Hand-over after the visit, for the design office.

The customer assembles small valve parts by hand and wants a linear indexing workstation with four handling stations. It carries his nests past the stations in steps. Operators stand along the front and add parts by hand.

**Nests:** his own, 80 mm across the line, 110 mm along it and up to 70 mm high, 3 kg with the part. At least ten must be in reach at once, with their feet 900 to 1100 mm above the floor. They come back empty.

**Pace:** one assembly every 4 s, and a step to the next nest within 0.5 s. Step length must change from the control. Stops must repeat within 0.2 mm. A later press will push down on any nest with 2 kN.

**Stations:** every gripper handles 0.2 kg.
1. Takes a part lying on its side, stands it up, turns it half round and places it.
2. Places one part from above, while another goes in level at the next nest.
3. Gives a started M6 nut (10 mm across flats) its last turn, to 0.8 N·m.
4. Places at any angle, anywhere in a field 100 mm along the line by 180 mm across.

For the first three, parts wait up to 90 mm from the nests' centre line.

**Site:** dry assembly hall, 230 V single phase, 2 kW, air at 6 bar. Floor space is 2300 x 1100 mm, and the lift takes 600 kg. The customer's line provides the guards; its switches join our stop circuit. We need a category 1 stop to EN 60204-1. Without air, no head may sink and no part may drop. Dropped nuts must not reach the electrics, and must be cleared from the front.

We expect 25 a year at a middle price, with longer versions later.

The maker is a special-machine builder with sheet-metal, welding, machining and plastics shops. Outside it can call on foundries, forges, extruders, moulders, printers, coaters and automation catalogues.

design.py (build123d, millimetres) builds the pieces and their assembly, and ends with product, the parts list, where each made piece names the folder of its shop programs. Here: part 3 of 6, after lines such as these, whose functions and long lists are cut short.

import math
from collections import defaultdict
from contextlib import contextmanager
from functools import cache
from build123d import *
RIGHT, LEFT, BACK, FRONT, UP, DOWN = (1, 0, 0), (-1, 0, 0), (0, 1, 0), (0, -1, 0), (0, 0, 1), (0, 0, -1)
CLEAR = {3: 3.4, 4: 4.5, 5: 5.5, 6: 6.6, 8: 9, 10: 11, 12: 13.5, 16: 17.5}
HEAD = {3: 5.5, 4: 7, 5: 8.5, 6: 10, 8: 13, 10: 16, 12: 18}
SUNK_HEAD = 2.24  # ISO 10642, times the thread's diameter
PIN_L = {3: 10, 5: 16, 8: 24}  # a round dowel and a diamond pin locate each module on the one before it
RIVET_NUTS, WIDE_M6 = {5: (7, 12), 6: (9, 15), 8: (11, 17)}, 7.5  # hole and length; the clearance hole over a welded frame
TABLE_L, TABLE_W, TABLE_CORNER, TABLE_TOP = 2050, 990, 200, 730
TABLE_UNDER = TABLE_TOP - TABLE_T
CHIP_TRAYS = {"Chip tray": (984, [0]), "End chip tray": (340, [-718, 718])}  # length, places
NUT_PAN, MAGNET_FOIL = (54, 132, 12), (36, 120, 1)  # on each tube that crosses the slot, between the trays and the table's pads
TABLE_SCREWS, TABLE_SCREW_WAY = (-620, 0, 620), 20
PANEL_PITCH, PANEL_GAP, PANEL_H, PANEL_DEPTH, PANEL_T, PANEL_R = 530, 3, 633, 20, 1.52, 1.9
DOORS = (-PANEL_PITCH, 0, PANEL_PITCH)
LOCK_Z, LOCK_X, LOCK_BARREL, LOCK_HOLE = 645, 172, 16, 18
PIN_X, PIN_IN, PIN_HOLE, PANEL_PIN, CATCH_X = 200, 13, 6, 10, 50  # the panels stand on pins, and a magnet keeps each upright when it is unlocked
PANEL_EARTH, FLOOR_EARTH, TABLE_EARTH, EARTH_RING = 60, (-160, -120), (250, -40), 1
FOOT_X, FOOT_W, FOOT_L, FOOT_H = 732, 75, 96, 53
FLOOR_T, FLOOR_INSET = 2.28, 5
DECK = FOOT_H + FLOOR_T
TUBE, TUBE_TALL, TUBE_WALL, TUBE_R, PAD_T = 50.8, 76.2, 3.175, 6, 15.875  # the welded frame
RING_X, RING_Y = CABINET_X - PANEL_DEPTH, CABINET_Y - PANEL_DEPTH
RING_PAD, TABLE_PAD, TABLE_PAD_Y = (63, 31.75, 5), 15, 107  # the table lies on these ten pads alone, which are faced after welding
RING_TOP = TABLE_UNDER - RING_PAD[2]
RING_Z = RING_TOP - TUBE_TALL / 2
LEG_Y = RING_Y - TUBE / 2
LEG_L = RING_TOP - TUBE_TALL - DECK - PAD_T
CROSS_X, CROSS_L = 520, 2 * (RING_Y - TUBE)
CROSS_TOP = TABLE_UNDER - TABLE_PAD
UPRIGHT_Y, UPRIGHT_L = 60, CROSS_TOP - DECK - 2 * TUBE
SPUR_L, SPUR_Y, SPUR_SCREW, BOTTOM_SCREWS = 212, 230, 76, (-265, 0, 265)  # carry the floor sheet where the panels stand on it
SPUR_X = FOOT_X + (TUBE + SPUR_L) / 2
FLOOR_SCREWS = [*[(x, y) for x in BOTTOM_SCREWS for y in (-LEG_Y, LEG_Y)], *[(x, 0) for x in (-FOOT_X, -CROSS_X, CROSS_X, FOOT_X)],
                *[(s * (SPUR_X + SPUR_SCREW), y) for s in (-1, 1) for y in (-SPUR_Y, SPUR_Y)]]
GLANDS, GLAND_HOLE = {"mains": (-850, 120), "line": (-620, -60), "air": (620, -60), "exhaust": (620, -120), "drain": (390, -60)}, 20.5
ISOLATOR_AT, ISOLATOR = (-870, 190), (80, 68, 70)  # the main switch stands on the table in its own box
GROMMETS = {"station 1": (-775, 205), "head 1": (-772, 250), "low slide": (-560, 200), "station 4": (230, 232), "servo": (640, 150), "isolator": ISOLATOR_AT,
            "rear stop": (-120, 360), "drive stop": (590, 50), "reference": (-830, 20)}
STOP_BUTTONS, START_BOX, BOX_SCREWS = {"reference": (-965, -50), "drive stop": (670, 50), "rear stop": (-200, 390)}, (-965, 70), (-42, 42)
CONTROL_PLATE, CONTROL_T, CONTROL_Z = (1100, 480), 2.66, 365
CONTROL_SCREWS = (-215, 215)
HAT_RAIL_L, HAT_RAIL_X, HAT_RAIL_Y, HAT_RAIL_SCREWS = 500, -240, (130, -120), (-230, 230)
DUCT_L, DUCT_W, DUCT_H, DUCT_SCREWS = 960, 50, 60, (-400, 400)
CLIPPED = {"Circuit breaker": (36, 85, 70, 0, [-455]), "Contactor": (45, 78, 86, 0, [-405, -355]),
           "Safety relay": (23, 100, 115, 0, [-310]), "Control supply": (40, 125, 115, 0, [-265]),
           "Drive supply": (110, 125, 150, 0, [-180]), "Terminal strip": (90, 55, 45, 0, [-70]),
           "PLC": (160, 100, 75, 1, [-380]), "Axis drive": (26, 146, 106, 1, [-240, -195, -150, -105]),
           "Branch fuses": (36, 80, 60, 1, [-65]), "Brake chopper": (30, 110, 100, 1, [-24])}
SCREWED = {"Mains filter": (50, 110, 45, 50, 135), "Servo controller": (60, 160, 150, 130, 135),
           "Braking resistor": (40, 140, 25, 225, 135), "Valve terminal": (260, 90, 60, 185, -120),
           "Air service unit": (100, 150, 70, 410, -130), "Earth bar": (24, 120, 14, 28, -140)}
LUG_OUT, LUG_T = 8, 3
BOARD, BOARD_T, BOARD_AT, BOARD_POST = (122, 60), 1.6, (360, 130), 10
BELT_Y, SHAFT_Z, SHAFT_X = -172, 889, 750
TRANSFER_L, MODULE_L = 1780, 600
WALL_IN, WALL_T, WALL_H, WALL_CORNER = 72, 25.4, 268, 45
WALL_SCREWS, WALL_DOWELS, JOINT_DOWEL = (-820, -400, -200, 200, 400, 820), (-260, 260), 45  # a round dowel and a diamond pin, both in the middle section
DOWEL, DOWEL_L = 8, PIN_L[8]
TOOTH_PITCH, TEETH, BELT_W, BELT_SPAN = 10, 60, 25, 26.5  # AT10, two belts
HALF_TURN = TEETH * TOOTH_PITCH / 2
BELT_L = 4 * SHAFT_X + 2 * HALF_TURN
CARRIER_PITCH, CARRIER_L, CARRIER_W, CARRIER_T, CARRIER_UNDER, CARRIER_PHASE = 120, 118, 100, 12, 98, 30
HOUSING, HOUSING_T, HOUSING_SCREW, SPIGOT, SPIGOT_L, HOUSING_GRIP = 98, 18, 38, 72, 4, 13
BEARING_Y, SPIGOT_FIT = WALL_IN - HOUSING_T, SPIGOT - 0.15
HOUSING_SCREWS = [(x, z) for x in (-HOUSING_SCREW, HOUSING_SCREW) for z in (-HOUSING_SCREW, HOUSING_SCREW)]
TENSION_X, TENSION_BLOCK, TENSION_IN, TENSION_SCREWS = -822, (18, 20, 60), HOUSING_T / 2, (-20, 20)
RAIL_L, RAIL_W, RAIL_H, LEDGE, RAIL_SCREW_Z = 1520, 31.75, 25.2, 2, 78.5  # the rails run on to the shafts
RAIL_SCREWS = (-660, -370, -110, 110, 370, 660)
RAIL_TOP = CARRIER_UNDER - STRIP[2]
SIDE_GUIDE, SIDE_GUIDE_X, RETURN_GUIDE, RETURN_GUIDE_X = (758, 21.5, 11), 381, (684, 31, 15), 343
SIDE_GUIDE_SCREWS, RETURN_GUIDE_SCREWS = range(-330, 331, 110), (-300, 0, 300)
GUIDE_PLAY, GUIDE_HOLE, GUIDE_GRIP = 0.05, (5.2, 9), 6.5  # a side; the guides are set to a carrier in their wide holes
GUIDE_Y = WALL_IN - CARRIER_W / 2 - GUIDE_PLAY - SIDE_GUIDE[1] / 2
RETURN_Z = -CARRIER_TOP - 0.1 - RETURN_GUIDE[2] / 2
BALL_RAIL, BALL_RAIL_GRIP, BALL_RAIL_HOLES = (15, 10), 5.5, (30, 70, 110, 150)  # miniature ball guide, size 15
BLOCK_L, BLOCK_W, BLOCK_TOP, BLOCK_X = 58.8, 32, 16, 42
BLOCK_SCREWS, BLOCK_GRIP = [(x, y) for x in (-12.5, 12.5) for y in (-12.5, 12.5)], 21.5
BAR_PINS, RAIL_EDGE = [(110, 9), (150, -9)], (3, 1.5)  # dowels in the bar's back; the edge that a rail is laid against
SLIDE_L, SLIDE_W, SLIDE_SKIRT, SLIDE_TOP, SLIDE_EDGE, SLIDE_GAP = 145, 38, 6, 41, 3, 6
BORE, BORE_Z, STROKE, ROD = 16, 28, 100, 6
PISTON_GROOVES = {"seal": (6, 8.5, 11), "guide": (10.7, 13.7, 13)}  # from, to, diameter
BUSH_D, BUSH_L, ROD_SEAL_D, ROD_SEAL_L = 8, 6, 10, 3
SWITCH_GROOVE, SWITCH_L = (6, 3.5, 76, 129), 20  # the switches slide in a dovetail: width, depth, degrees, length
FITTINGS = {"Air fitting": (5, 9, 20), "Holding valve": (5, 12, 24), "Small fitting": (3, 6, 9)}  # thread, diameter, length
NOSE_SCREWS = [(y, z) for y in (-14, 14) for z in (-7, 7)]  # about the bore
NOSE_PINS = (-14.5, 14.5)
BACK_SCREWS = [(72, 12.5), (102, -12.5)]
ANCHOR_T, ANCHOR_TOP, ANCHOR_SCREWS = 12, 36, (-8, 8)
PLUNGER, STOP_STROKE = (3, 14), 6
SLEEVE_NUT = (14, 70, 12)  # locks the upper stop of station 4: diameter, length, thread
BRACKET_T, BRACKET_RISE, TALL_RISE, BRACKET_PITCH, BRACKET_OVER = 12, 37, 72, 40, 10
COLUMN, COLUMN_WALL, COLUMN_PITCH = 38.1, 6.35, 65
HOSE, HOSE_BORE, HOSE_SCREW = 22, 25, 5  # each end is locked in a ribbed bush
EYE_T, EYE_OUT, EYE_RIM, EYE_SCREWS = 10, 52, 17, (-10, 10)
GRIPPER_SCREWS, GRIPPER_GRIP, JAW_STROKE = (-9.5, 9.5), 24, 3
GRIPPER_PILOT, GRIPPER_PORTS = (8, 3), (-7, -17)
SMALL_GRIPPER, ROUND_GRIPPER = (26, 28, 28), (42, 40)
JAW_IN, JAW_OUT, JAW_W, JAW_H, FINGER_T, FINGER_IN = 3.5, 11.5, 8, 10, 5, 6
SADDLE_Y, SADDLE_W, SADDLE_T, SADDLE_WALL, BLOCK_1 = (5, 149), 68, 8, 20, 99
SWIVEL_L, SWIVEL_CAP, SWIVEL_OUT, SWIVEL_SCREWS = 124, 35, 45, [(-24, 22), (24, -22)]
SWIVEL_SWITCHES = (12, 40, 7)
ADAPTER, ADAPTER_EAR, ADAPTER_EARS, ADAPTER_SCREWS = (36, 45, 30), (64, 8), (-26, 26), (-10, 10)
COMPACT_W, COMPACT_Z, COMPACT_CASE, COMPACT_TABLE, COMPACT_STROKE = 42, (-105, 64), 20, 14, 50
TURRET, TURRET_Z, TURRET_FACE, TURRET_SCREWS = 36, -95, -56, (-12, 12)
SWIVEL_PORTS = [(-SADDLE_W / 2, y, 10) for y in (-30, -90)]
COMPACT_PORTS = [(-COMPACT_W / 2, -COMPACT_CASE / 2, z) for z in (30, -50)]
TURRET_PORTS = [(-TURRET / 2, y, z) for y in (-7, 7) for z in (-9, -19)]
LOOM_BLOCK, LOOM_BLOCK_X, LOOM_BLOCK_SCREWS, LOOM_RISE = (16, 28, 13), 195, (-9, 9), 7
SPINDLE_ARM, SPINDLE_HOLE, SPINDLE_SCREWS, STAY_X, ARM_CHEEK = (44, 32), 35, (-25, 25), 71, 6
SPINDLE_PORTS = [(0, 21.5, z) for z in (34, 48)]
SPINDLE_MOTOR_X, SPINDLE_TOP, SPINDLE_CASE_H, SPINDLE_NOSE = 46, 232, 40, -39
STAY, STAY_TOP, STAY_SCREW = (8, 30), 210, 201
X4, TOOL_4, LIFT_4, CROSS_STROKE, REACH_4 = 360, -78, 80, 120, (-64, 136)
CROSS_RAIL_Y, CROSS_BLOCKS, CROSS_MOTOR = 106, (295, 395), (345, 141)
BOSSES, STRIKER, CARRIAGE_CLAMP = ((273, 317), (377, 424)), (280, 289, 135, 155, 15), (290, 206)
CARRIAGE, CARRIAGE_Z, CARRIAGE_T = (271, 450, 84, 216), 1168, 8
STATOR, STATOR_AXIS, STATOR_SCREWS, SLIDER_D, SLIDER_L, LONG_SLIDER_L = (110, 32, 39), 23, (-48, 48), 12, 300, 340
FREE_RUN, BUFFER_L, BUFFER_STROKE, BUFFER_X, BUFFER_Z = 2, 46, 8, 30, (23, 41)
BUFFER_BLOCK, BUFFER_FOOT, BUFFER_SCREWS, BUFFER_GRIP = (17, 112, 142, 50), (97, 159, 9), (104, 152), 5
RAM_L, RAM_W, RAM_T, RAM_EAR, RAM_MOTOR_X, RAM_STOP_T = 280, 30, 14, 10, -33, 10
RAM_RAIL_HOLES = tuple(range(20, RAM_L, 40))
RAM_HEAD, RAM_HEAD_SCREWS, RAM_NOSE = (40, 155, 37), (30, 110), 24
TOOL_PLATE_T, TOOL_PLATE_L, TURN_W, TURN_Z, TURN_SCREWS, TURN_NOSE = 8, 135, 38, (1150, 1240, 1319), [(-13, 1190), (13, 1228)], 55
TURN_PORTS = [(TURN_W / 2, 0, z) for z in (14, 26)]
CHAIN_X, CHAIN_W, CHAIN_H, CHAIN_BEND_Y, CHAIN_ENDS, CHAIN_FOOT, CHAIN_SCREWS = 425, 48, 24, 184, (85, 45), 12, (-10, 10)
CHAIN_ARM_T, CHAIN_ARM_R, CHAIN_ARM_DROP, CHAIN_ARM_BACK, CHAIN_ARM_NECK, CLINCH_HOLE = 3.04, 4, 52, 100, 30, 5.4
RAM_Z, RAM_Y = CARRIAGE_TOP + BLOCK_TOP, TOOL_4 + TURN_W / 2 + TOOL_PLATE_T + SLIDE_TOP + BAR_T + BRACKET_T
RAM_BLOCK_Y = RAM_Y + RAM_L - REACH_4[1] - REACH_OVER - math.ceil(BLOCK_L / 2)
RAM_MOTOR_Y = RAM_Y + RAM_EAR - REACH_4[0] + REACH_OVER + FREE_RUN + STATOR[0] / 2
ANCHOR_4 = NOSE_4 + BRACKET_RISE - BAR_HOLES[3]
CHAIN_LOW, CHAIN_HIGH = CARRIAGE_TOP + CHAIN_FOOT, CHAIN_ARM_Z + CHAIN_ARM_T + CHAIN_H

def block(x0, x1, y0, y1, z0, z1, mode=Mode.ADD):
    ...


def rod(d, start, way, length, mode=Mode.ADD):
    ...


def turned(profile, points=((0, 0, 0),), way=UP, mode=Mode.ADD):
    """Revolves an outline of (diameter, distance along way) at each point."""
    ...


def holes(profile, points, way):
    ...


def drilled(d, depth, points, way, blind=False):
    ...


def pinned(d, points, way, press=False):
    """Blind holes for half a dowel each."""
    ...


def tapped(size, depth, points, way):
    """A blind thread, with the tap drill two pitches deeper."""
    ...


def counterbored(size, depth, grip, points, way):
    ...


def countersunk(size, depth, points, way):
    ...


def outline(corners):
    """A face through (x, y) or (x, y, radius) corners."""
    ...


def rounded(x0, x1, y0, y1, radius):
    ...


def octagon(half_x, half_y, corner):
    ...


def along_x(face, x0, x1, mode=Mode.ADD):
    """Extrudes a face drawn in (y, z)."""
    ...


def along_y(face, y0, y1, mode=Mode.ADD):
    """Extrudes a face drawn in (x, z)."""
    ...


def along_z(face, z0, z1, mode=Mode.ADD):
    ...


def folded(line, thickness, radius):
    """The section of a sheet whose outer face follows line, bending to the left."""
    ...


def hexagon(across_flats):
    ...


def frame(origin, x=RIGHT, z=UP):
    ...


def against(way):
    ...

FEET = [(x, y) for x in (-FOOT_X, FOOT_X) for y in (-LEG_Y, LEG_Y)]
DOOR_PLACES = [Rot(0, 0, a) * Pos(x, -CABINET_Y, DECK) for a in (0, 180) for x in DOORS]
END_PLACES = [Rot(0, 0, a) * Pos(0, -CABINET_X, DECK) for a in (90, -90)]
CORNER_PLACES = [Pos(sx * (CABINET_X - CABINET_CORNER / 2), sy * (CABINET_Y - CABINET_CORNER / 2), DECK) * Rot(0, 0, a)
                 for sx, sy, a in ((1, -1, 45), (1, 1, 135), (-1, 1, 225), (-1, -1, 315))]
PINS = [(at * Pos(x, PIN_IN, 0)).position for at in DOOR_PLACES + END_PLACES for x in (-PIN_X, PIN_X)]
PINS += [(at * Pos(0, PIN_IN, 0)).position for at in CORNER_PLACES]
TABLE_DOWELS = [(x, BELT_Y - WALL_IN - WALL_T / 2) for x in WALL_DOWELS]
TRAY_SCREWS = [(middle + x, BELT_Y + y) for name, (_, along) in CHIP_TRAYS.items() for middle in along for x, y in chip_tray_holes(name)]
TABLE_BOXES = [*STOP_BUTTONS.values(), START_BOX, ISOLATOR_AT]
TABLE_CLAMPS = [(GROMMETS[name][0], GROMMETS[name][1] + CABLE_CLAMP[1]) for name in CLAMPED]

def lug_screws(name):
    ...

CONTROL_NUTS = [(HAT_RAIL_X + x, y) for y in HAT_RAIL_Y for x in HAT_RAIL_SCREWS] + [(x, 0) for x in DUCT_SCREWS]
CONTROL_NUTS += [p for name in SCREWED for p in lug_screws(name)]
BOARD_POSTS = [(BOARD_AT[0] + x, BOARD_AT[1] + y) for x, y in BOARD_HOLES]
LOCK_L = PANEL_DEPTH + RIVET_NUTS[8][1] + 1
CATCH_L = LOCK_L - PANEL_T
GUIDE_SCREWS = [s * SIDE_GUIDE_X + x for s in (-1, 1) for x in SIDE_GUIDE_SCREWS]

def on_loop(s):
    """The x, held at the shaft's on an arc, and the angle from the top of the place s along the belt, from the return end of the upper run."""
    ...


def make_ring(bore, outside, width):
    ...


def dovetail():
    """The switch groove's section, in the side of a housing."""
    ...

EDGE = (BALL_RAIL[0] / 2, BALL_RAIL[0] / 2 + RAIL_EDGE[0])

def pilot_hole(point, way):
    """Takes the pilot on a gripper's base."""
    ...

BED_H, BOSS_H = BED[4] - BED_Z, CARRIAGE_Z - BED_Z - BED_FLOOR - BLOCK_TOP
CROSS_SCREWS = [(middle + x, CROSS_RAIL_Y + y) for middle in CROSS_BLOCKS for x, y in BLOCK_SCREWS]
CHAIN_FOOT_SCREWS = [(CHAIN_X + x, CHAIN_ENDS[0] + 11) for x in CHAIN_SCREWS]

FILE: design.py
@cache
def make_cross_carriage():
    """z = 0 is the plate's underside; the two bosses below it stand on the guide blocks, and the striker meets the left stop."""
    x0, x1, y0, y1 = CARRIAGE
    with BuildPart() as part:
        along_z(rounded(x0, x1, y0, y1, 4), 0, CARRIAGE_T)
        for boss in BOSSES:
            block(*boss, CROSS_RAIL_Y - BLOCK_W / 2, CROSS_RAIL_Y + BLOCK_W / 2, -BOSS_H, 0)
        block(*STRIKER[:4], -STRIKER[4], 0)
        counterbored(3, BOSS_H + CARRIAGE_T, BLOCK_GRIP, [(*p, CARRIAGE_T) for p in CROSS_SCREWS], DOWN)
        counterbored(3, CARRIAGE_T, 4.5, [(X4 + x, RAM_BLOCK_Y + y, 0) for x, y in BLOCK_SCREWS], UP)
        countersunk(5, CARRIAGE_T, [(CROSS_MOTOR[0] + x, CROSS_MOTOR[1], CARRIAGE_T) for x in STATOR_SCREWS], DOWN)
        countersunk(5, CARRIAGE_T, [(X4 + RAM_MOTOR_X, RAM_MOTOR_Y + y, 0) for y in STATOR_SCREWS], UP)
        tapped(4, 12, [(*p, CARRIAGE_T) for p in (*CHAIN_FOOT_SCREWS, CARRIAGE_CLAMP)], DOWN)
        tapped(5, 10, [(X4 + BUFFER_X, y, CARRIAGE_T) for y in BUFFER_SCREWS], DOWN)
    return part.part


@cache
def make_buffer_block():
    """Stands on the carriage beside the ram, and holds the reach's two shock absorbers; y as on the table."""
    (w, y0, y1, h), (front, back, foot) = BUFFER_BLOCK, BUFFER_FOOT
    with BuildPart() as part:
        block(-w / 2, w / 2, front, back, 0, foot)
        block(-w / 2, w / 2, y0, y1, foot, h)
        counterbored(5, foot, BUFFER_GRIP, [(0, y, foot) for y in BUFFER_SCREWS], DOWN)
        drilled(10, y1 - y0, [(0, y0, z) for z in BUFFER_Z], BACK)
    return part.part


@cache
def make_ram():
    """y = 0 is its front end; the rail lies under z = 0. One ear takes the slider, the other meets a shock absorber."""
    half, ear, striker = RAM_W / 2, RAM_MOTOR_X - SLIDER_D / 2, BUFFER_X + 7
    with BuildPart() as part:
        along_z(outline([(ear, 0), (striker, 0), (striker, RAM_EAR), (half, RAM_EAR, 3.5), (half, RAM_L), (-half, RAM_L), (-half, RAM_EAR, 3.5), (ear, RAM_EAR)]), 0, RAM_T)
        block(*EDGE, 0, RAM_L, -RAIL_EDGE[1], 0)
        tapped(3, 8, [(0, y, 0) for y in RAM_RAIL_HOLES], UP)
        tapped(5, 9.5, [(0, y, RAM_T) for y in RAM_HEAD_SCREWS], DOWN)
        drilled(CLEAR[5], RAM_EAR, [(RAM_MOTOR_X, 0, RAM_T / 2)], BACK)
        tapped(4, 12, [(x, RAM_L, RAM_T / 2) for x in ANCHOR_SCREWS], FRONT)
    return part.part


@cache
def make_ram_head():
    w, length, h = RAM_HEAD
    with BuildPart() as part:
        along_y(outline([(-w / 2, 0), (w / 2, 0), (w / 2, h - SLIDE_EDGE), (w / 2 - SLIDE_EDGE, h), (SLIDE_EDGE - w / 2, h), (-w / 2, h - SLIDE_EDGE)]), 0, length)
        along_z(rounded(6.5 - w / 2, w / 2 - 6.5, RAM_HEAD_SCREWS[0] + 10, RAM_HEAD_SCREWS[1] - 10, 6.5), 0, h - 5, Mode.SUBTRACT)
        block(-w / 2, RAM_MOTOR_X + STATOR[1] / 2 + 1, 0, length, 0, STATOR[2] - BLOCK_TOP - RAM_T + 1, Mode.SUBTRACT)  # passes over the stator
        counterbored(5, h, 12, [(0, y, h) for y in RAM_HEAD_SCREWS], DOWN)
        tapped(4, 10, [(x, 0, RAM_NOSE + z) for x, z in NOSE_SCREWS], BACK)
        pinned(3, [(x, 0, RAM_NOSE) for x in NOSE_PINS], BACK, press=True)
    return part.part


@cache
def make_ram_stop():
    with BuildPart() as part:
        side, top = BUFFER_X + 7, BUFFER_Z[1] - BLOCK_TOP + 7
        along_y(outline([(-RAM_W / 2, 0), (side, 0), (side, top), (RAM_W / 2, top), (-RAM_W / 2, RAM_T)]), 0, RAM_STOP_T)
        drilled(CLEAR[4], RAM_STOP_T, [(x, 0, RAM_T / 2) for x in ANCHOR_SCREWS], BACK)
    return part.part


TOOL_PLATE_SCREWS = [(-y, ANCHOR_4 + SLIDE_GAP + STROKE - LIFT_4 + x - TURN_Z[0]) for x, y in BACK_SCREWS]


@cache
def make_tool_plate():
    """Between the lift's housing, at y = 0, and the turning head; z from the head's lower end."""
    with BuildPart() as part:
        block(-SLIDE_W / 2, SLIDE_W / 2, -TOOL_PLATE_T, 0, 0, TOOL_PLATE_L)
        countersunk(4, TOOL_PLATE_T, [(x, -TOOL_PLATE_T, z) for x, z in TOOL_PLATE_SCREWS], BACK)
        drilled(4, TOOL_PLATE_T, [(x, 0, z - TURN_Z[0]) for x, z in TURN_SCREWS], FRONT)
    return part.part


CHAIN_ARM = (X4 - SLIDE_W / 2, CHAIN_X + CHAIN_W / 2 + 8, RAM_Y - BRACKET_T, CHAIN_ARM_BACK)
CHAIN_ARM_TAB = CHAIN_X - CHAIN_W / 2
CHAIN_END_SCREWS = [(CHAIN_X + x, CHAIN_ENDS[1] + 10) for x in CHAIN_SCREWS]


@cache
def make_chain_arm():
    """Carries the energy chain's moving end; z = 0 lies on the lift's bracket."""
    (x0, x1, y0, y1), t, r = CHAIN_ARM, CHAIN_ARM_T, CHAIN_ARM_R
    front = y0 - r - t
    with BuildPart() as part:
        along_y(folded([(x1, t - CHAIN_ARM_DROP), (x1, t), (x0, t)], t, r), y0, y1)
        along_x(folded([(y1, t), (front, t), (front, t - CHAIN_ARM_DROP)], t, r), CHAIN_ARM_TAB, x1 - r - t)
        along_z(outline([(x0, y0 + CHAIN_ARM_NECK), (CHAIN_ARM_TAB - r, y1), (x0, y1)]), 0, t, Mode.SUBTRACT)
        drilled(CLEAR[4], t, [(X4 + x, y0 + BRACKET_T / 2, 0) for x in EYE_SCREWS], UP)
        drilled(CLINCH_HOLE, t, [(x, y, 0) for x, y in CHAIN_END_SCREWS], UP)
    return part.part


# ================================================================ bought for the stations
@cache
def make_guide_rail(length, screws):
    w, h = BALL_RAIL
    side = [(w / 2, 0), (w / 2, 6), (w / 2 - 1, 7), (w / 2, 8), (w / 2, h)]
    with BuildPart() as part:
        along_x(outline(side + [(-y, z) for y, z in side[::-1]]), 0, length)
        counterbored(3, h, BALL_RAIL_GRIP, [(x, 0, h) for x in screws], DOWN)
    return part.part


@cache
def make_guide_block():
    w, h = BALL_RAIL[0] / 2 + 0.03, BALL_RAIL[1] + 0.03
    side = [(BLOCK_W / 2, BLOCK_TOP), (BLOCK_W / 2, 4), (w, 4), (w, 6), (w - 1, 7), (w, 8), (w, h)]
    with BuildPart() as part:
        along_x(outline(side + [(-y, z) for y, z in side[::-1]]), -BLOCK_L / 2, BLOCK_L / 2)
        drilled(3, 4.5, [(x, y, BLOCK_TOP) for x, y in BLOCK_SCREWS], DOWN)
    return part.part


@cache
def make_o_ring(bore, cord):
    with BuildPart() as part:
        Torus((bore + cord) / 2, cord / 2)
    return part.part


def make_piston_ring(groove, outside):
    start, end, root = PISTON_GROOVES[groove]
    return make_ring(root, outside, end - start)


@cache
def make_piston_seal():
    """Its two lips are drawn as they stand free."""
    start, end, root = PISTON_GROOVES["seal"]
    with BuildPart() as part:
        turned([(root, 0.2), (BORE + 0.6, 0.2), (BORE - 0.4, (end - start) / 2), (BORE + 0.6, end - start - 0.2), (root, end - start - 0.2)])
    return part.part


@cache
def make_rod_seal():
    """The wiper lies at z = 0, the sealing lip inside; both are drawn as they stand free."""
    with BuildPart() as part:
        turned([(ROD_SEAL_D, 0), (ROD_SEAL_D, ROD_SEAL_L), (ROD - 0.7, ROD_SEAL_L), (ROD + 0.6, ROD_SEAL_L / 2), (ROD - 0.6, 0)])
    return part.part


@cache
def make_hose_bush():
    """Two half shells, whose rib catches a groove of the corrugated hose."""
    with BuildPart() as part:
        turned([(HOSE_BORE - 0.06, 0), (HOSE_BORE - 0.06, EYE_T), (HOSE, EYE_T), (HOSE, 6), (HOSE - 2, 5.5), (HOSE - 2, 4.5), (HOSE, 4), (HOSE, 0)])
    return part.part


@cache
def make_stop(length, d=8):
    """The threaded case of a shock absorber; z = 0 is its stop face, where the plunger stands out."""
    with BuildPart() as part:
        turned([(0, 0), (d - 2, 0), (d, 1), (d, length), (0, length)])
        drilled(PLUNGER[0] + 0.06, PLUNGER[1] + 0.05, [(0, 0, 0)], UP)
        along_z(hexagon(4), length - 3, length, Mode.SUBTRACT)
    return part.part


@cache
def make_sleeve_nut():
    d, length, threaded = SLEEVE_NUT
    with BuildPart() as part:
        along_z(hexagon(13), 0, threaded)
        turned([(0, threaded), (d, threaded), (d, length - 2), (d - 3, length), (0, length)])
        holes([(8, 0), (8, threaded), (8.5, threaded), (8.5, length)], [(0, 0, 0)], UP)
    return part.part


@cache
def make_loom_block():
    length, w, h = LOOM_BLOCK
    with BuildPart() as part:
        along_z(rounded(-length / 2, length / 2, -w / 2, w / 2, 2), 0, h)
        drilled(7, length, [(-length / 2, 0, LOOM_RISE)], RIGHT)
        counterbored(3, h, 5, [(0, y, h) for y in LOOM_BLOCK_SCREWS], DOWN)
    return part.part


@cache
def make_fitting(name):
    size, d, length = FITTINGS[name]
    stub, way, tube = size - 1, 2 if size > 3 else 1, 4 if size > 3 else 3
    with BuildPart() as part:
        turned([(0, -stub), (size, -stub), (size, 0), (d, 0), (d, length - 3), (tube + 2, length - 3), (tube + 2, length - 1.5), (tube + 3, length - 1.5), (tube + 3, length), (0, length)])
        if size > 3:
            rod(5, (0, 0, length / 2 - 2), BACK, d / 2 + 4)  # the throttle's screw
        holes([(tube, 0), (tube, 6), (way, 6), (way, length + stub)], [(0, 0, length)], DOWN)
    return part.part


def port_holes(size, points, way):
    drilled(size, size, points, way)


@cache
def make_end_switch():
    """In the housing's coordinates, about its sensing point; its own screw jacks it tight in the groove."""
    with BuildPart() as part:
        along_x(dovetail(), -SWITCH_L / 2, SWITCH_L / 2)
        drilled(2, 1, [(SWITCH_L / 2 - 3, SLIDE_W / 2, BORE_Z)], FRONT)
    return part.part


def jaw_slot(z, reach):
    block(-reach, reach, -JAW_W / 2 - 0.05, JAW_W / 2 + 0.05, z, z + 4.05, Mode.SUBTRACT)


@cache
def make_small_gripper():
    w, depth, h = SMALL_GRIPPER
    with BuildPart() as part:
        along_z(rounded(-w / 2, w / 2, -depth / 2, depth / 2, 3), -h, 0)
        rod(GRIPPER_PILOT[0] - 0.02, (0, 0, 0), UP, GRIPPER_PILOT[1])
        port_holes(3, [(-w / 2, 0, z) for z in GRIPPER_PORTS], RIGHT)
        jaw_slot(-h, w)
        counterbored(3, h, GRIPPER_GRIP, [(0, y, -h) for y in GRIPPER_SCREWS], UP)
    return part.part


@cache
def make_round_gripper():
    d, h = ROUND_GRIPPER
    with BuildPart() as part:
        turned([(0, 0), (d - 6, 0), (d - 6, -8), (d, -10), (d, -24), (d - 2, -24), (d - 2, -26), (d, -26), (d, 3 - h), (d - 4, -h), (0, -h)])
        rod(GRIPPER_PILOT[0] - 0.02, (0, 0, 0), UP, GRIPPER_PILOT[1])
        jaw_slot(-h, d)
        counterbored(3, h, GRIPPER_GRIP, [(0, y, -h) for y in GRIPPER_SCREWS], UP)
    return part.part


@cache
def make_jaw():
    with BuildPart() as part:
        block(JAW_IN, JAW_OUT, -JAW_W / 2, JAW_W / 2, -JAW_H, -0.05)
        block(-3, JAW_OUT, 0.5, JAW_W / 2, -0.05, 4)
        drilled(3, JAW_OUT - JAW_IN, [(JAW_OUT, 0, -JAW_H / 2)], LEFT)
    return part.part


@cache
def make_swivel_case():
    """y = 0 is its rear face."""
    half = SADDLE_W / 2
    with BuildPart() as part:
        along_y(outline([(-half, -half), (half, -half), (half, half, 16), (-half, half, 16)]), -SWIVEL_L, 0)
        drilled(5, 10, [(x, 0, z) for x, z in SWIVEL_SCREWS], FRONT)
        port_holes(5, SWIVEL_PORTS, RIGHT)
    return part.part


@cache
def make_swivel_switches():
    w, length, h = SWIVEL_SWITCHES
    with BuildPart() as part:
        along_y(outline([(-w / 2, 0), (w / 2, 0), (w / 2, h, 2), (-w / 2, h, 2)]).moved(Pos(0, SADDLE_W / 2)), -length, 0)
    return part.part


@cache
def make_swivel_cap():
    half = SADDLE_W / 2
    with BuildPart() as part:
        along_y(outline(octagon(half, half, 5)), -SWIVEL_L - SWIVEL_CAP, -SWIVEL_L)
        for x in (-20, 20):
            for y in (8, SWIVEL_CAP - 8):
                turned([(0, 0), (12, 0), (12, 5), (8, 5), (8, 12), (0, 12)], [(x, -SWIVEL_L - y, half)])
        drilled(30.1, 20, [(0, -SWIVEL_L - SWIVEL_CAP, 0)], BACK)
    return part.part


@cache
def make_swivel_flange():
    """y = 0 lies at the cap's face."""
    with BuildPart() as part:
        turned([(0, -19.95), (30, -19.95), (30, 0.5), (66, 0.5), (66, 14), (50, 14), (50, SWIVEL_OUT - 14), (ADAPTER_EAR[0], SWIVEL_OUT - 14), (ADAPTER_EAR[0], SWIVEL_OUT), (0, SWIVEL_OUT)], way=FRONT)
        block(-10, 10, -SWIVEL_OUT + 4, -3, 20, 40)
        drilled(5, 10, [(x, -SWIVEL_OUT, 0) for x in ADAPTER_EARS], BACK)
    return part.part


@cache
def make_compact_case():
    """y = 0 is its back; z from the swivel's axis."""
    with BuildPart() as part:
        block(-COMPACT_W / 2, COMPACT_W / 2, -COMPACT_CASE, 0, *COMPACT_Z)
        block(-8.05, 8.05, -COMPACT_CASE, 5.05 - COMPACT_CASE, *COMPACT_Z, Mode.SUBTRACT)
        drilled(5, 10, [(x, 0, 0) for x in ADAPTER_SCREWS], FRONT)
        port_holes(5, COMPACT_PORTS, RIGHT)
    return part.part


@cache
def make_compact_stops():
    """The stop screws, switches and air elbows on the compact slide's back."""
    with BuildPart() as part:
        for z0, z1 in ((24, 60), (-100, -24)):
            block(4, 18, 0, 6, z0, z1)
            for z in range(z0 + 6, z1, 22):
                turned([(0, 0), (11, 0), (11, 8), (7, 8), (7, 13), (0, 13)], [(11, 6, z)], BACK)
        block(18, COMPACT_W / 2, 0, 3, -100, 60)
    return part.part


@cache
def make_compact_table():
    front = -COMPACT_CASE - COMPACT_TABLE
    with BuildPart() as part:
        along_z(outline([(-COMPACT_W / 2, front, 3), (COMPACT_W / 2, front, 3), (COMPACT_W / 2, -COMPACT_CASE - 0.05), (-COMPACT_W / 2, -COMPACT_CASE - 0.05)]), *COMPACT_Z)
        block(-8, 8, -COMPACT_CASE - 0.05, 5 - COMPACT_CASE, *COMPACT_Z)
        drilled(4, 11, [(x, front, TURRET_Z) for x in TURRET_SCREWS], BACK)
    return part.part


@cache
def make_turret_case():
    """The turning gripper's case; z from its two screws."""
    half = TURRET / 2
    with BuildPart() as part:
        along_z(rounded(-half, half, -half, half, 4), -26, 10)
        turned([(0, 10), (34, 10), (34, 16), (30, 16), (30, 46), (0, 46)])
        drilled(CLEAR[4], TURRET, [(x, -half, 0) for x in TURRET_SCREWS], BACK)
        port_holes(3, TURRET_PORTS, RIGHT)
    return part.part


@cache
def make_turret_cap():
    with BuildPart() as part:
        turned([(0, 46), (31, 46), (31, 60), (27, 63), (0, 63)])
    return part.part


@cache
def make_turret_stops():
    with BuildPart() as part:
        turned([(0, -26), (58, -26), (62, -29), (62, -44), (58, -47), (0, -47)])
        for way in (LEFT, RIGHT):
            turned([(0, 20), (16, 20), (16, 44), (11, 44), (11, 76), (8, 80), (0, 80)], [(0, 0, -37)], way)
        drilled(20.1, 16, [(0, 0, -47)], UP)
    return part.part


@cache
def make_turret_rotor():
    with BuildPart() as part:
        turned([(0, -31.05), (20, -31.05), (20, -47.5), (33, -47.5), (33, TURRET_FACE), (0, TURRET_FACE)])
        jaw_slot(TURRET_FACE, TURRET)
    return part.part


SPINDLE_NECK, SPINDLE_BELT = 66, SPINDLE_TOP - SPINDLE_CASE_H


@cache
def make_spindle_foot():
    with BuildPart() as part:
        along_z(rounded(-31, 31, -22, 22, 14), 0, 12)
        rod(46, (0, 0, 12), UP, 10)
        drilled(20.1, 20, [(0, 0, 0)], UP)
        drilled(5, 10, [(x, 0, 0) for x in SPINDLE_SCREWS], UP)
    return part.part


@cache
def make_spindle_head():
    with BuildPart() as part:
        turned([(0, 22), (43, 22), (43, SPINDLE_NECK - 4), (38, SPINDLE_NECK), (0, SPINDLE_NECK)])
        port_holes(3, SPINDLE_PORTS, FRONT)
    return part.part


@cache
def make_spindle_case():
    with BuildPart() as part:
        along_z(rounded(-20, 20, -18, 18, 4), SPINDLE_NECK, SPINDLE_BELT)
        along_z(rounded(-28, 20, -22, 22, 4), SPINDLE_NECK + 14, SPINDLE_NECK + 40)
        along_z(rounded(-20, STAY_X, -20, 24, 5), SPINDLE_BELT, SPINDLE_TOP)
        drilled(5, 12, [(STAY_X, 0, STAY_SCREW)], LEFT)
    return part.part

@cache
def make_spindle_motor():
    with BuildPart() as part:
        turned([(0, 24), (42, 24), (48, 28), (48, SPINDLE_BELT - 10), (44, SPINDLE_BELT - 10), (44, SPINDLE_BELT), (0, SPINDLE_BELT)], [(SPINDLE_MOTOR_X, 0, 0)])
    return part.part


@cache
def make_spindle_shaft():
    with BuildPart() as part:
        turned([(0, 19.95), (20, 19.95), (20, -4), (32, -4), (32, SPINDLE_NOSE), (0, SPINDLE_NOSE)])
        drilled(3, 8, [(0, y, SPINDLE_NOSE) for y in GRIPPER_SCREWS], UP)
        pilot_hole((0, 0, SPINDLE_NOSE), UP)
    return part.part


@cache
def make_stator():
    """z = 0 is its mounting face."""
    length, w, h = STATOR
    with BuildPart() as part:
        along_x(outline([(-w / 2, 0), (w / 2, 0), (w / 2, h, 4), (-w / 2, h, 4)]), -length / 2, length / 2)
        drilled(SLIDER_D + 0.2, length, [(-length / 2, 0, STATOR_AXIS)], RIGHT)
        drilled(5, 11, [(x, 0, 0) for x in STATOR_SCREWS], UP)
    return part.part


@cache
def make_slider(length):
    with BuildPart() as part:
        rod(SLIDER_D, (0, 0, 0), RIGHT, length)
        drilled(5, 12, [(0, 0, 0)], RIGHT)
        drilled(5, 12, [(length, 0, 0)], LEFT)
    return part.part


@cache
def make_tube_plug():
    with BuildPart() as part:
        bore = COLUMN - 2 * COLUMN_WALL + 0.04
        turned([(0, 0), (bore, 0), (bore, -11), (bore - 2, -12), (bore - 5, -12), (bore - 5, -2), (0, -2)])
    return part.part


@cache
def make_turn_gear():
    """The turning head's lower half; z from its lower end."""
    half = TURN_W / 2
    with BuildPart() as part:
        along_z(rounded(-half, half, -half, half, 5), 0, TURN_Z[1] - TURN_Z[0])
        counterbored(4, TURN_W, 28, [(x, -half, z - TURN_Z[0]) for x, z in TURN_SCREWS], BACK)
        drilled(16.1, 20, [(0, 0, 0)], UP)
        port_holes(3, TURN_PORTS, LEFT)
    return part.part


@cache
def make_turn_motor():
    low, top = TURN_Z[1] - TURN_Z[0], TURN_Z[2] - TURN_Z[0]
    with BuildPart() as part:
        turned([(0, low), (30, low), (30, low + 14), (37, low + 14), (37, top - 24), (33, top - 24), (33, top - 20), (37, top - 20), (37, top), (0, top)])
    return part.part


@cache
def make_turn_plugs():
    """They point to the front, clear of station 3."""
    top = TURN_Z[2] - TURN_Z[0]
    with BuildPart() as part:
        along_z(rounded(-18, 18, -45, 18, 5), top, top + 22)
        along_z(rounded(-14, 14, -70, -22, 5), top - 8, top + 28)
        rod(14, (0, -40, top + 28), UP, 19)
    return part.part


@cache
def make_turn_shaft():
    with BuildPart() as part:
        turned([(0, 19.95), (16, 19.95), (16, -0.5), (36, -0.5), (36, 6 - TURN_NOSE), (32, 6 - TURN_NOSE), (32, -TURN_NOSE), (0, -TURN_NOSE)])
        drilled(3, 8, [(0, y, -TURN_NOSE) for y in GRIPPER_SCREWS], UP)
        pilot_hole((0, 0, -TURN_NOSE), UP)
    return part.part


@cache
def make_energy_chain():
    """y from the bend's centre, z from its axis. Its last link is pinned in the foot, and its bend rolls at half the ram's speed."""
    radius, (low, high) = (CHAIN_HIGH - CHAIN_LOW) / 2, [y - CHAIN_BEND_Y for y in CHAIN_ENDS]

    def band(outer, inner):
        line = lambda r: [Edge.make_line((low, -r), (0, -r)), Edge.make_three_point_arc((0, -r), (r, 0), (0, r)), Edge.make_line((0, r), (high, r))]
        ends = [Edge.make_line((low, -outer), (low, -inner)), Edge.make_line((high, outer), (high, inner))]
        return Face(Wire(line(outer) + line(inner) + ends))

    with BuildPart() as part:
        along_x(band(radius, radius - CHAIN_H), -CHAIN_W / 2, CHAIN_W / 2)
        along_x(band(radius - 3, radius - CHAIN_H + 3), 4 - CHAIN_W / 2, CHAIN_W / 2 - 4, Mode.SUBTRACT)
        middle = radius - CHAIN_H / 2
        gaps = [Pos(0, y, middle) for y in range(-15, int(high) + 30, -30)] + [Pos(0, y, -middle) for y in range(-15, int(low) + 20, -30)]
        with Locations(*gaps, *[Rot(-a, 0, 0) * Pos(0, 0, middle) for a in range(13, 180, 26)]):
            Box(CHAIN_W - 8, 4, CHAIN_H + 2, mode=Mode.SUBTRACT)
        counterbored(4, CHAIN_H, 3, [(x - CHAIN_X, y - CHAIN_BEND_Y, radius) for x, y in CHAIN_END_SCREWS], DOWN)
    return part.part


@cache
def make_chain_foot():
    with BuildPart() as part:
        block(-CHAIN_W / 2, CHAIN_W / 2, CHAIN_ENDS[0] - CROSS_RAIL_Y, 22, 0, CHAIN_FOOT - 0.05)
        counterbored(4, CHAIN_FOOT, 7.5, [(x - CHAIN_X, y - CROSS_RAIL_Y, CHAIN_FOOT) for x, y in CHAIN_FOOT_SCREWS], DOWN)
    return part.part


# ================================================================ standard parts
@cache
def make_cap_screw(d, length):
    head = HEAD[d]
    with BuildPart() as part:
        turned([(0, -length), (0.8 * d, -length), (d, 0.1 * d - length), (d, 0), (head, 0), (head, 0.9 * d), (head - 0.2 * d, d), (0, d)])
        along_z(hexagon({3: 2.5, 4: 3, 5: 4, 6: 5, 8: 6, 10: 8, 12: 10}[d]), 0.45 * d, d, Mode.SUBTRACT)
    return part.part


@cache
def make_sunk_screw(d, length):
    head = SUNK_HEAD * d
    with BuildPart() as part:
        turned([(0, -length), (0.8 * d, -length), (d, 0.1 * d - length), (d, (d - head) / 2), (head, 0), (0, 0)])
        along_z(hexagon({3: 2, 4: 2.5, 5: 3}[d]), -0.44 * d, 0, Mode.SUBTRACT)
    return part.part


@cache
def make_button_screw(d, length):
    head = {3: 5.7, 4: 7.6, 5: 9.5, 6: 10.5}[d]
    with BuildPart() as part:
        turned([(0, -length), (0.8 * d, -length), (d, 0.1 * d - length), (d, 0), (head, 0), (head, 0.08 * d), (0.8 * head, 0.36 * d), (0.45 * head, 0.55 * d), (0, 0.55 * d)])
        along_z(hexagon({3: 2, 4: 2.5, 5: 3, 6: 4}[d]), 0.2 * d, 0.55 * d, Mode.SUBTRACT)
    return part.part


@cache
def make_hose_screw():
    with BuildPart() as part:
        turned([(0, -4), (2, -4), (3, -3.5), (3, 0), (0, 0)])
        along_z(hexagon(1.5), -2, 0, Mode.SUBTRACT)
    return part.part


@cache
def make_clinch_nut():
    with BuildPart() as part:
        turned([(4, -0.9), (CLINCH_HOLE, -0.9), (CLINCH_HOLE, 0), (7.9, 0), (7.9, 2), (4, 2)])
    return part.part


@cache
def make_nut(d, across_flats, height):
    with BuildPart() as part:
        along_z(hexagon(across_flats), 0, height)
        drilled(d, height, [(0, 0, 0)], UP)
    return part.part


@cache
def make_pin(d, length):
    with BuildPart() as part:
        turned([(0, 0), (0.8 * d, 0), (d, 0.1 * d), (d, length - 0.1 * d), (0.8 * d, length), (0, length)])
    return part.part


@cache
def make_stud(d, length):
    with BuildPart() as part:
        turned([(0, 0), (d, 0), (d, length - 0.6), (d - 1.2, length), (0, length)])
    return part.part


# ================================================================ assembly
places, bodies, ports, cylinders, switches, earths, bed_clamps = defaultdict(list), defaultdict(list), defaultdict(list), {}, {}, [], []
order, joins, joints, stops, couples, followers, drives, tools = [], [], [], [], [], [], [], []
SCREWS = {"Cap screw": "ISO4762", "Countersunk screw": "ISO10642", "Button screw": "ISO7380"}
CAP, SUNK, BUTTON = SCREWS
LOCKED = ", thread lock"  # medium strength, on all but the button screws of the cabinet
HERE = Location()


def facing(point, way):
    return Plane(point, z_dir=way).location


class Bench:
    """A frame on one body. It places copies in that frame, and notes the steps that fit them."""

    def __init__(self, at=HERE, body="base", steps=order):
        self.at, self.body, self.steps = at, body, steps

    def on(self, at=HERE, body=None):
        return Bench(self.at * at, body or self.body, self.steps)

    def point(self, *p):
        return [round(v, 3) for v in (self.at * Pos(*p)).position]

    def way(self, way):
        return [round(v, 4) + 0 for v in (self.at * Pos(*way)).position - self.at.position]

    def spot(self, point, way):
        return [self.body, self.point(*point), self.way(way)]

    def place(self, name, *spots):
        first = len(places[name])
        places[name] += [self.at * spot for spot in spots or [HERE]]
        copies = [f"{name}-{k + 1}" for k in range(first, len(places[name]))]
        bodies[self.body] += copies
        return copies

    def put(self, copies, side=None, travel=50, **how):
        self.steps.append({"put": copies, **({"from": self.way(side), "travel": travel} if side else {}), **how})
        return copies

    def fit(self, name, spot=HERE, side=None, travel=50, **how):
        return self.put(self.place(name, spot), side, travel, **how)[0]

    def screws(self, kind, d, length, heads, way, deep=0, side=None):
        """Screws whose heads bear at these points and whose shanks point along way; where room is short they are brought in from side."""
        copies = self.place(f"{kind} M{d}x{length}" + LOCKED * (kind != BUTTON or self.body != "base"), *[facing(p, against(way)) for p in heads])
        if side:
            return self.put(copies, path=[self.way(Vector(way) * -(length + deep + 1)), self.way(Vector(side) * 700)])
        return self.put(copies, against(way), length + deep + 1)

    def dowels(self, holder, d, points, way, length=None, second=None):
        """A round dowel and a diamond pin, pressed into holder (the latter into second, if given) at these two points; they stand out along way."""
        deep, line = PIN_L[d] / 2, Vector(points[1]) - Vector(points[0])
        copies = [self.place(f"{kind} {d}x{length or PIN_L[d]}", frame(Vector(p) - Vector(way) * deep, line, way))[0] for kind, p in zip(("Dowel", "Diamond pin"), points)]
        for piece, pin in zip((holder, second or holder), self.put(copies, way, deep + 1)):
            join("press", piece, pin)

    def fittings(self, name, kind, points, way):
        """Screwed into the ports of the drive of that name."""
        self.put(self.place(kind, *[facing(p, way) for p in points]), way, 6)
        ports[name] += [self.spot(Vector(p) + Vector(way) * FITTINGS[kind][2], against(way)) for p in points]

    def cable_clamp(self, at, ring, up):
        b = self.on(frame(at, Vector(ring).cross(Vector(up)), up))
        b.fit("Cable clamp", HERE, UP, 10)
        b.screws(BUTTON, 4, 10, [(0, 0, LUG_T)], DOWN)

    @contextmanager
    def aside(self, name, side=None, travel=50, **how):
        """What is built on the bench first, and then fitted as one."""
        group = Bench(self.at, self.body, [])
        yield group
        order.append({"group": name, "steps": group.steps})
        self.put(["@" + name], side, travel, **how)

    def joint(self, name, kind, axis, span=None, at=(0, 0, 0)):
        """A joint that moves the body of the same name; returns the bench on that body."""
        joints.append({"name": name, "type": kind, "on": self.body, "moves": name, "at": self.point(*at), "axis": self.way(axis),
                       **({"range": list(span)} if span else {})})
        return self.on(body=name)


def join(how, copy, *others):
    joins.extend([copy, other, how] for other in others)


def drive(joint, fixed, moving, rated, peak, speed):
    drives.append({"joint": joint, "by": [fixed, moving], "rated": rated, "peak": peak, "speed": speed})


# ---------------------------------------------------------------- cabinet
CONTROL_AT = Pos(0, UPRIGHT_Y - TUBE / 2 - CONTROL_T, CONTROL_Z) * Rot(90, 0, 0)
PANELS = [("Corner panel", at, [0]) for at in CORNER_PLACES] + [("Door", at, (-LOCK_X, LOCK_X)) for at in DOOR_PLACES]
PANELS += [("End panel", at, (-LOCK_X, LOCK_X)) for at in END_PLACES]


def rivet(b, wall, size, points, way):
    join("crimp", wall, *b.put(b.place(f"Rivet nut M{size}", *[facing(p, way) for p in points]), against(way), RIVET_NUTS[size][1] + 1))


def earth(b, sheet=None, thickness=0):
    """A ring terminal on bare metal, with a lead of its own: on a stud that is pressed into a sheet, or under a screw."""
    if sheet:
        join("press", sheet, b.fit("Earth stud", HERE, DOWN, 15))
    b = b.on(Pos(0, 0, thickness))
    b.fit("Earth terminal", HERE, UP, 15)
    if sheet:
        b.fit("Nut M5", Pos(0, 0, EARTH_RING), UP, 15)
    else:
        b.screws(BUTTON, 5, 12, [(0, 0, EARTH_RING)], DOWN)
    earths.append(b)


def build_frame(b):
    long = [b.place("Long rail", Rot(0, 0, a) * Pos(0, -LEG_Y, RING_Z))[0] for a in (0, 180)]
    end = [b.place("End rail", Rot(0, 0, a) * Pos(0, TUBE / 2 - RING_X, RING_Z))[0] for a in (90, -90)]
    corner = b.place("Corner rail", *[at * Pos(0, PANEL_DEPTH + TUBE / 2, RING_Z - DECK) for at in CORNER_PLACES])
    ring = [long[0], corner[0], end[0], corner[1], long[1], corner[2], end[1], corner[3]]
    for k, rail in enumerate(ring):
        b.put([rail], DOWN if k else None, 100)
        join("weld", rail, ring[k - 1])
    for rail, y in zip(long, (-LEG_Y, LEG_Y)):
        join("weld", rail, *b.put(b.place("Ring pad", *[Pos(x, y, RING_TOP) for x in TABLE_SCREWS]), UP))
    top = {x: b.fit("Top cross", frame((x, 0, CROSS_TOP - TUBE / 2), BACK, DOWN), DOWN, 100) for x in (-CROSS_X, CROSS_X)}
    legs = {(x, y): b.fit("Leg", frame((x, y, DECK + PAD_T + LEG_L / 2), UP, (x, 0, 0)), DOWN) for x, y in FEET}
    for (x, y), leg in legs.items():
        join("weld", leg, long[y > 0], b.fit("Foot pad", Pos(x, y, DECK), DOWN))
    low = {y: b.fit("Bottom rail", Pos(0, y, DECK + TUBE / 2), DOWN, 100) for y in (-LEG_Y, LEG_Y)}
    for y, rail in low.items():
        join("weld", rail, legs[-FOOT_X, y], legs[FOOT_X, y])
    floor, uprights = {(x, y): rail for y, rail in low.items() for x in BOTTOM_SCREWS}, {}
    for x in (-FOOT_X, FOOT_X):
        floor[x, 0] = b.fit("Bottom cross", frame((x, 0, DECK + TUBE / 2), BACK), DOWN, 100)
        join("weld", floor[x, 0], legs[x, -LEG_Y], legs[x, LEG_Y])
        s = math.copysign(1, x)
        for y in (-SPUR_Y, SPUR_Y):
            floor[s * (SPUR_X + SPUR_SCREW), y] = spur = b.fit("Bottom spur", frame((s * SPUR_X, y, DECK + TUBE / 2), (s, 0, 0)), (s, 0, 0))
            join("weld", floor[x, 0], spur)
    for x, cross in top.items():
        uprights[x] = b.fit("Upright", frame((x, UPRIGHT_Y, DECK + TUBE + UPRIGHT_L / 2), UP, BACK), DOWN)
        floor[x, 0] = b.fit("Bottom cross", frame((x, 0, DECK + TUBE / 2), BACK), DOWN, 100)
        pads = b.put(b.place("Table pad", *[Pos(x, BELT_Y + s * TABLE_PAD_Y, CROSS_TOP) for s in (-1, 1)]), UP)
        join("weld", cross, *long, uprights[x], *pads)
        join("weld", floor[x, 0], *low.values(), uprights[x])
    for p in FLOOR_SCREWS:
        rivet(b, floor[p], 6, [(*p, DECK)], UP)
    for x in top:
        rivet(b, uprights[x], 6, [(x, UPRIGHT_Y - TUBE / 2, CONTROL_Z + z) for z in CONTROL_SCREWS], BACK)
    for (_, at, locks), rail in zip(PANELS, corner + [rail for rail in long for _ in DOORS] + end):
        rivet(b.on(at), rail, 8, [(x, PANEL_DEPTH, LOCK_Z - DECK) for x in (*locks, CATCH_X)], BACK)
    vent = b.on(frame((TUBE_TALL / 2 - FOOT_X, -LEG_Y, DECK + PAD_T + 0.75 * LEG_L), DOWN, RIGHT))
    rivet(vent, legs[-FOOT_X, -LEG_Y], 5, [(0, 0, 0)], DOWN)
    earth(vent)


def build_base(b):
    build_frame(b)
    with b.aside("floor", DOWN) as g:
        sheet = g.fit("Floor sheet", Pos(0, 0, FOOT_H))
        join("press", sheet, *g.put(g.place("Panel pin", *[Pos(p.X, p.Y, FOOT_H) for p in PINS]), DOWN, PANEL_PIN + 2))
        g.put(g.place("Cable gland", *[facing((*p, FOOT_H), DOWN) for p in GLANDS.values()]), DOWN, 12)
        g.put(g.place("Gland nut", *[facing((*p, DECK), DOWN) for p in GLANDS.values()]), UP, 12)
        earth(g.on(Pos(*FLOOR_EARTH, FOOT_H)), sheet, FLOOR_T)
    b.screws(BUTTON, 6, 16, [(*p, FOOT_H) for p in FLOOR_SCREWS], UP)
    b.put(b.place("Foot", *[Pos(*p, 0) for p in FEET]), DOWN)
    with b.aside("table", UP) as g:
        table = g.fit("Table", Pos(0, 0, TABLE_TOP))
        earth(g.on(frame((*TABLE_EARTH, TABLE_UNDER), z=DOWN)))
        for p in TABLE_CLAMPS:
            g.cable_clamp((*p, TABLE_UNDER), FRONT, DOWN)
    b.screws(CAP, 12, 25, [(x, y, RING_TOP - TUBE_WALL) for x in TABLE_SCREWS for y in (-LEG_Y, LEG_Y)], UP, TUBE_TALL)
    join("press", table, *b.put(b.place("Grommet", *[Pos(*p, TABLE_TOP) for p in GROMMETS.values()]), UP, 15))
    join("press", table, *[b.fit(name, Pos(*p, TABLE_TOP - DOWEL_L / 2), UP, 15) for name, p in zip(("Dowel", f"Diamond pin {DOWEL}x{DOWEL_L}"), TABLE_DOWELS)])
    top = b.on(Pos(0, 0, TABLE_TOP))
    for p in STOP_BUTTONS.values():
        top.put(top.place("Stop button box", Pos(*p)) + top.place("Stop button", Pos(*p)), UP)
    x, y = START_BOX
    top.put(top.place("Start button box", Pos(x, y)) + top.place("Reset button", Pos(x, y - 16)) + top.place("Start button", Pos(x, y + 16)), UP)
    top.put(top.place("Isolator", Pos(*ISOLATOR_AT)) + top.place("Isolator handle", Pos(*ISOLATOR_AT)), UP)
    top.screws(BUTTON, 5, 12, [(x, y + along, LUG_T) for x, y in TABLE_BOXES for along in BOX_SCREWS], DOWN)


def build_chip_trays(b):
    """With the front doors off, each comes down, and goes out under the frame's ring."""
    for k, s in enumerate((-1, 1), 1):  # the pans first come off their tubes, toward the middle
        with b.on(Pos(s * CROSS_X, BELT_Y, CROSS_TOP)).aside(f"nut pan {k}", path=[[0, 0, 1], [-60 * s, 0, 0], [0, 0, -110], [0, -400, 0]]) as g:
            pan = g.fit("Nut pan", Pos(0, 0, MAGNET_FOIL[2]))
            foil = g.fit("Magnet foil", HERE, DOWN, 5)
        join("glue", pan, foil)
        join("magnet", f"Top cross-{k}", foil)
    for name, (_, along) in CHIP_TRAYS.items():
        for x in along:
            past_leg = [[-math.copysign(220, x), 0, 0]] * bool(x)
            b.fit(name, Pos(x, BELT_Y, TABLE_UNDER), path=[[0, 0, -20], [0, -40, 0], [0, 0, -110], *past_leg, [0, -400, 0]])
    b.screws(BUTTON, 5, 12, [(*p, TABLE_UNDER - PANEL_T) for p in TRAY_SCREWS], UP, 85, FRONT)


def build_controls(b):
    b = b.on(CONTROL_AT)
    with b.aside("controls", UP, 600) as g:
        plate = g.fit("Mounting plate")
        join("press", plate, *g.put(g.place("Board post", *[Pos(*p, -CONTROL_T) for p in BOARD_POSTS]), DOWN, 12))
        rivet(g, plate, 5, [(*p, 0) for p in CONTROL_NUTS], DOWN)
        rails = g.put(g.place("Hat rail", *[Pos(HAT_RAIL_X, y) for y in HAT_RAIL_Y]), UP)
        g.screws(BUTTON, 5, 12, [(HAT_RAIL_X + x, y, 1) for y in HAT_RAIL_Y for x in HAT_RAIL_SCREWS], DOWN)
        g.fit("Wiring duct", HERE, UP)
        g.screws(BUTTON, 5, 12, [(x, 0, 2) for x in DUCT_SCREWS], DOWN)
        for name, (*_, rail, along) in CLIPPED.items():
            join("clamp", rails[rail], *g.put(g.place(name, *[Pos(x, HAT_RAIL_Y[rail]) for x in along]), UP, 10))
        g.put([g.place(name, Pos(*size[3:]))[0] for name, size in SCREWED.items()], UP)
        g.screws(BUTTON, 5, 16, [(*p, LUG_T) for name in SCREWED for p in lug_screws(name)], DOWN)
        g.fit("Sensor board", Pos(*BOARD_AT, BOARD_POST - CONTROL_T), UP)
        g.screws(BUTTON, 3, 6, [(*p, BOARD_POST - CONTROL_T + BOARD_T) for p in BOARD_POSTS], DOWN)
    b.screws(BUTTON, 6, 16, [(x, y, 0) for x in (-CROSS_X, CROSS_X) for y in CONTROL_SCREWS], DOWN)


def build_panels(b):
    for k, (name, at, locks) in enumerate(PANELS):
        p = b.on(at)
        magnet = p.fit("Panel magnet", frame((CATCH_X, PANEL_T, LOCK_Z - DECK), z=FRONT), FRONT, CATCH_L)
        with p.aside(f"panel {k + 1}", path=[p.way((0, 0, PANEL_PIN - FLOOR_T + 0.5)), p.way((0, -100, 0))]) as g:
            panel = g.fit(name)
            earth(g.on(Pos(PANEL_EARTH, PIN_IN)), panel, PANEL_T)
        join("magnet", panel, magnet)
        p.put(p.place("Panel lock", *[frame((x, 0, LOCK_Z - DECK), z=FRONT) for x in locks]), FRONT, LOCK_L + 2)


# ---------------------------------------------------------------- transfer
STEP = 54
MM_A_DEGREE = HALF_TURN / 180


def wall_face(b, side):
    """The inner face of the front (-1) or rear (1) wall, with y pointing into the wall."""
    return b.on(Rot(0, 0, 90 - 90 * side) * Pos(0, WALL_IN))


def build_wall(b, side):
    """One side of the transfer with its rail, bearing housings and tensioner."""
    outward, prefix = (0, side, 0), "Front" if side < 0 else "Rear"
    face = Pos(0, side * WALL_IN)
    middle = b.fit(f"{prefix} middle wall", face)
    for name, end in (("return", -1), ("drive", 1)):
        pin = facing((end * (MODULE_L - DOWEL_L) / 2, side * (WALL_IN + WALL_T / 2), JOINT_DOWEL), (end, 0, 0))
        join("press", middle, b.fit("Dowel", pin, (end, 0, 0), 15))
        b.fit(f"{prefix} {name} wall", face, (end, 0, 0), 15)
    w = wall_face(b, side)
    w.fit("Support rail", Pos(0, LEDGE, RAIL_TOP), FRONT)
    w.screws(CAP, 8, 45, [(x, LEDGE - RAIL_W, RAIL_SCREW_Z) for x in RAIL_SCREWS], BACK)
    for x in (-SHAFT_X, SHAFT_X):
        h = b.on(frame((x, side * WALL_IN, 0), z=outward))
        h.fit("Bearing housing", HERE, DOWN, 15)
        h.screws(CAP, 8, 30, [(*p, HOUSING_GRIP) for p in HOUSING_SCREWS], DOWN)
    t = b.on(Pos(TENSION_X, side * WALL_IN) * Rot(90 - 90 * side, 0, 0))
    t.fit("Tension block", HERE, FRONT)
    t.screws(CAP, 6, 25, [(0, -13, z) for z in TENSION_SCREWS], BACK)
    t.screws(CAP, 6, 40, [(-TENSION_BLOCK[0] / 2, -TENSION_IN, 0)], RIGHT)  # set from the open end; the housing's four screws then hold the tension


def build_track(b, carriers):
    """Between the closed walls: slide strips, then the carriers one by one, then the guides, which are set to them."""
    walls = [wall_face(b, side) for side in (-1, 1)]
    for w in walls:
        w.put(w.place("Slide strip", *[Pos(s * SIDE_GUIDE_X, 0, RAIL_TOP) for s in (-1, 1)]), UP)
    for c in carriers:
        c.fit("Carrier", HERE, UP, 10)
        c.screws(SUNK, 5, 12, [(0, side * BELT_SPAN, CARRIER_T) for side in (-1, 1)], DOWN)
    for w in walls:
        w.put(w.place("Side guide", *[Pos(s * SIDE_GUIDE_X, -GUIDE_Y, CARRIER_UNDER) for s in (-1, 1)]), UP)
        w.screws(CAP, 4, 20, [(x, -GUIDE_Y, CARRIER_UNDER + GUIDE_GRIP) for x in GUIDE_SCREWS], DOWN)
        w.put(w.place("Return guide", *[Pos(s * RETURN_GUIDE_X, 0, RETURN_Z) for s in (-1, 1)]), DOWN)
        w.screws(SUNK, 5, 45, [(s * RETURN_GUIDE_X + x, -RETURN_GUIDE[1], RETURN_Z) for s in (-1, 1) for x in RETURN_GUIDE_SCREWS], BACK, side=DOWN)


def build_loop(b, shafts, runs):
    """Shafts, pulleys and belts, stacked on the front wall; returns the drive shaft and a bench for each carrier.
    All rims face outward but that of the rear drive pulley, which takes the rear belt first."""
    idler, driver = (b.on(Pos(x, 0), body) for x, body in shafts.items())
    carriers = [on_loop(s) for s in range(CARRIER_PHASE, int(BELT_L), CARRIER_PITCH)]
    carriers = [b.on(Pos(x, 0) * Rot(0, a, 0) * Pos(0, 0, CARRIER_UNDER), runs.get(a) or shafts[x]) for x, a in carriers]
    shaft, pulleys, lugs = {}, {}, {}

    def pulley(bench, side, rim):
        seat = lambda way: frame((0, side * BELT_SPAN, 0), z=(0, way, 0))
        pulleys[bench.body, side] = bench.fit("Pulley", seat(-rim), (0, side, 0), 100)
        join("clamp", bench.fit("Clamping bush", seat(side), (0, side, 0), 100), shaft[bench.body], pulleys[bench.body, side])

    def bearing(bench, side):
        seat = frame((0, side * BEARING_Y, 0), z=(0, side, 0))
        _, inner = bench.put(bench.on(body="base").place("Bearing outer ring", seat) + bench.place("Bearing inner ring", seat), (0, side, 0), 60)
        join("press", shaft[bench.body], inner)

    def belt(side):
        lugs[side] = [c.place("Welded belt lug", Pos(0, side * BELT_SPAN))[0] for c in carriers]
        b.put(b.place("Belt", Pos(0, side * BELT_SPAN)) + lugs[side], BACK, 160)

    for bench, name in ((idler, "Return shaft"), (driver, "Drive shaft")):
        with bench.aside(f"{name.lower()} unit", BACK, 160) as g:
            shaft[g.body] = g.fit(name, frame((0, 0, 0), z=BACK))
            pulley(g, -1, -1)
            bearing(g, -1)
    belt(-1)
    pulley(driver, 1, -1)
    belt(1)
    pulley(idler, 1, 1)
    for bench in (idler, driver):
        bearing(bench, 1)
    for k, side in enumerate((-1, 1), 1):
        couples.append({"follows": "return shaft", "drive": "transfer", "between": [pulleys[idler.body, side], pulleys[driver.body, side]], "belt": f"Belt-{k}"})
    for run in runs.values():
        lug = next(lug for lug, c in zip(lugs[-1], carriers) if c.body == run)
        couples.append({"follows": run, "drive": "transfer", "ratio": round(MM_A_DEGREE, 4), "between": [lug, pulleys[driver.body, -1]], "belt": "Belt-1"})
    tools.append({"on": "Carrier-7", "at": carriers[6].point(0, 0, CARRIER_T), "payload_kg": 3})
    return shaft[driver.body], carriers
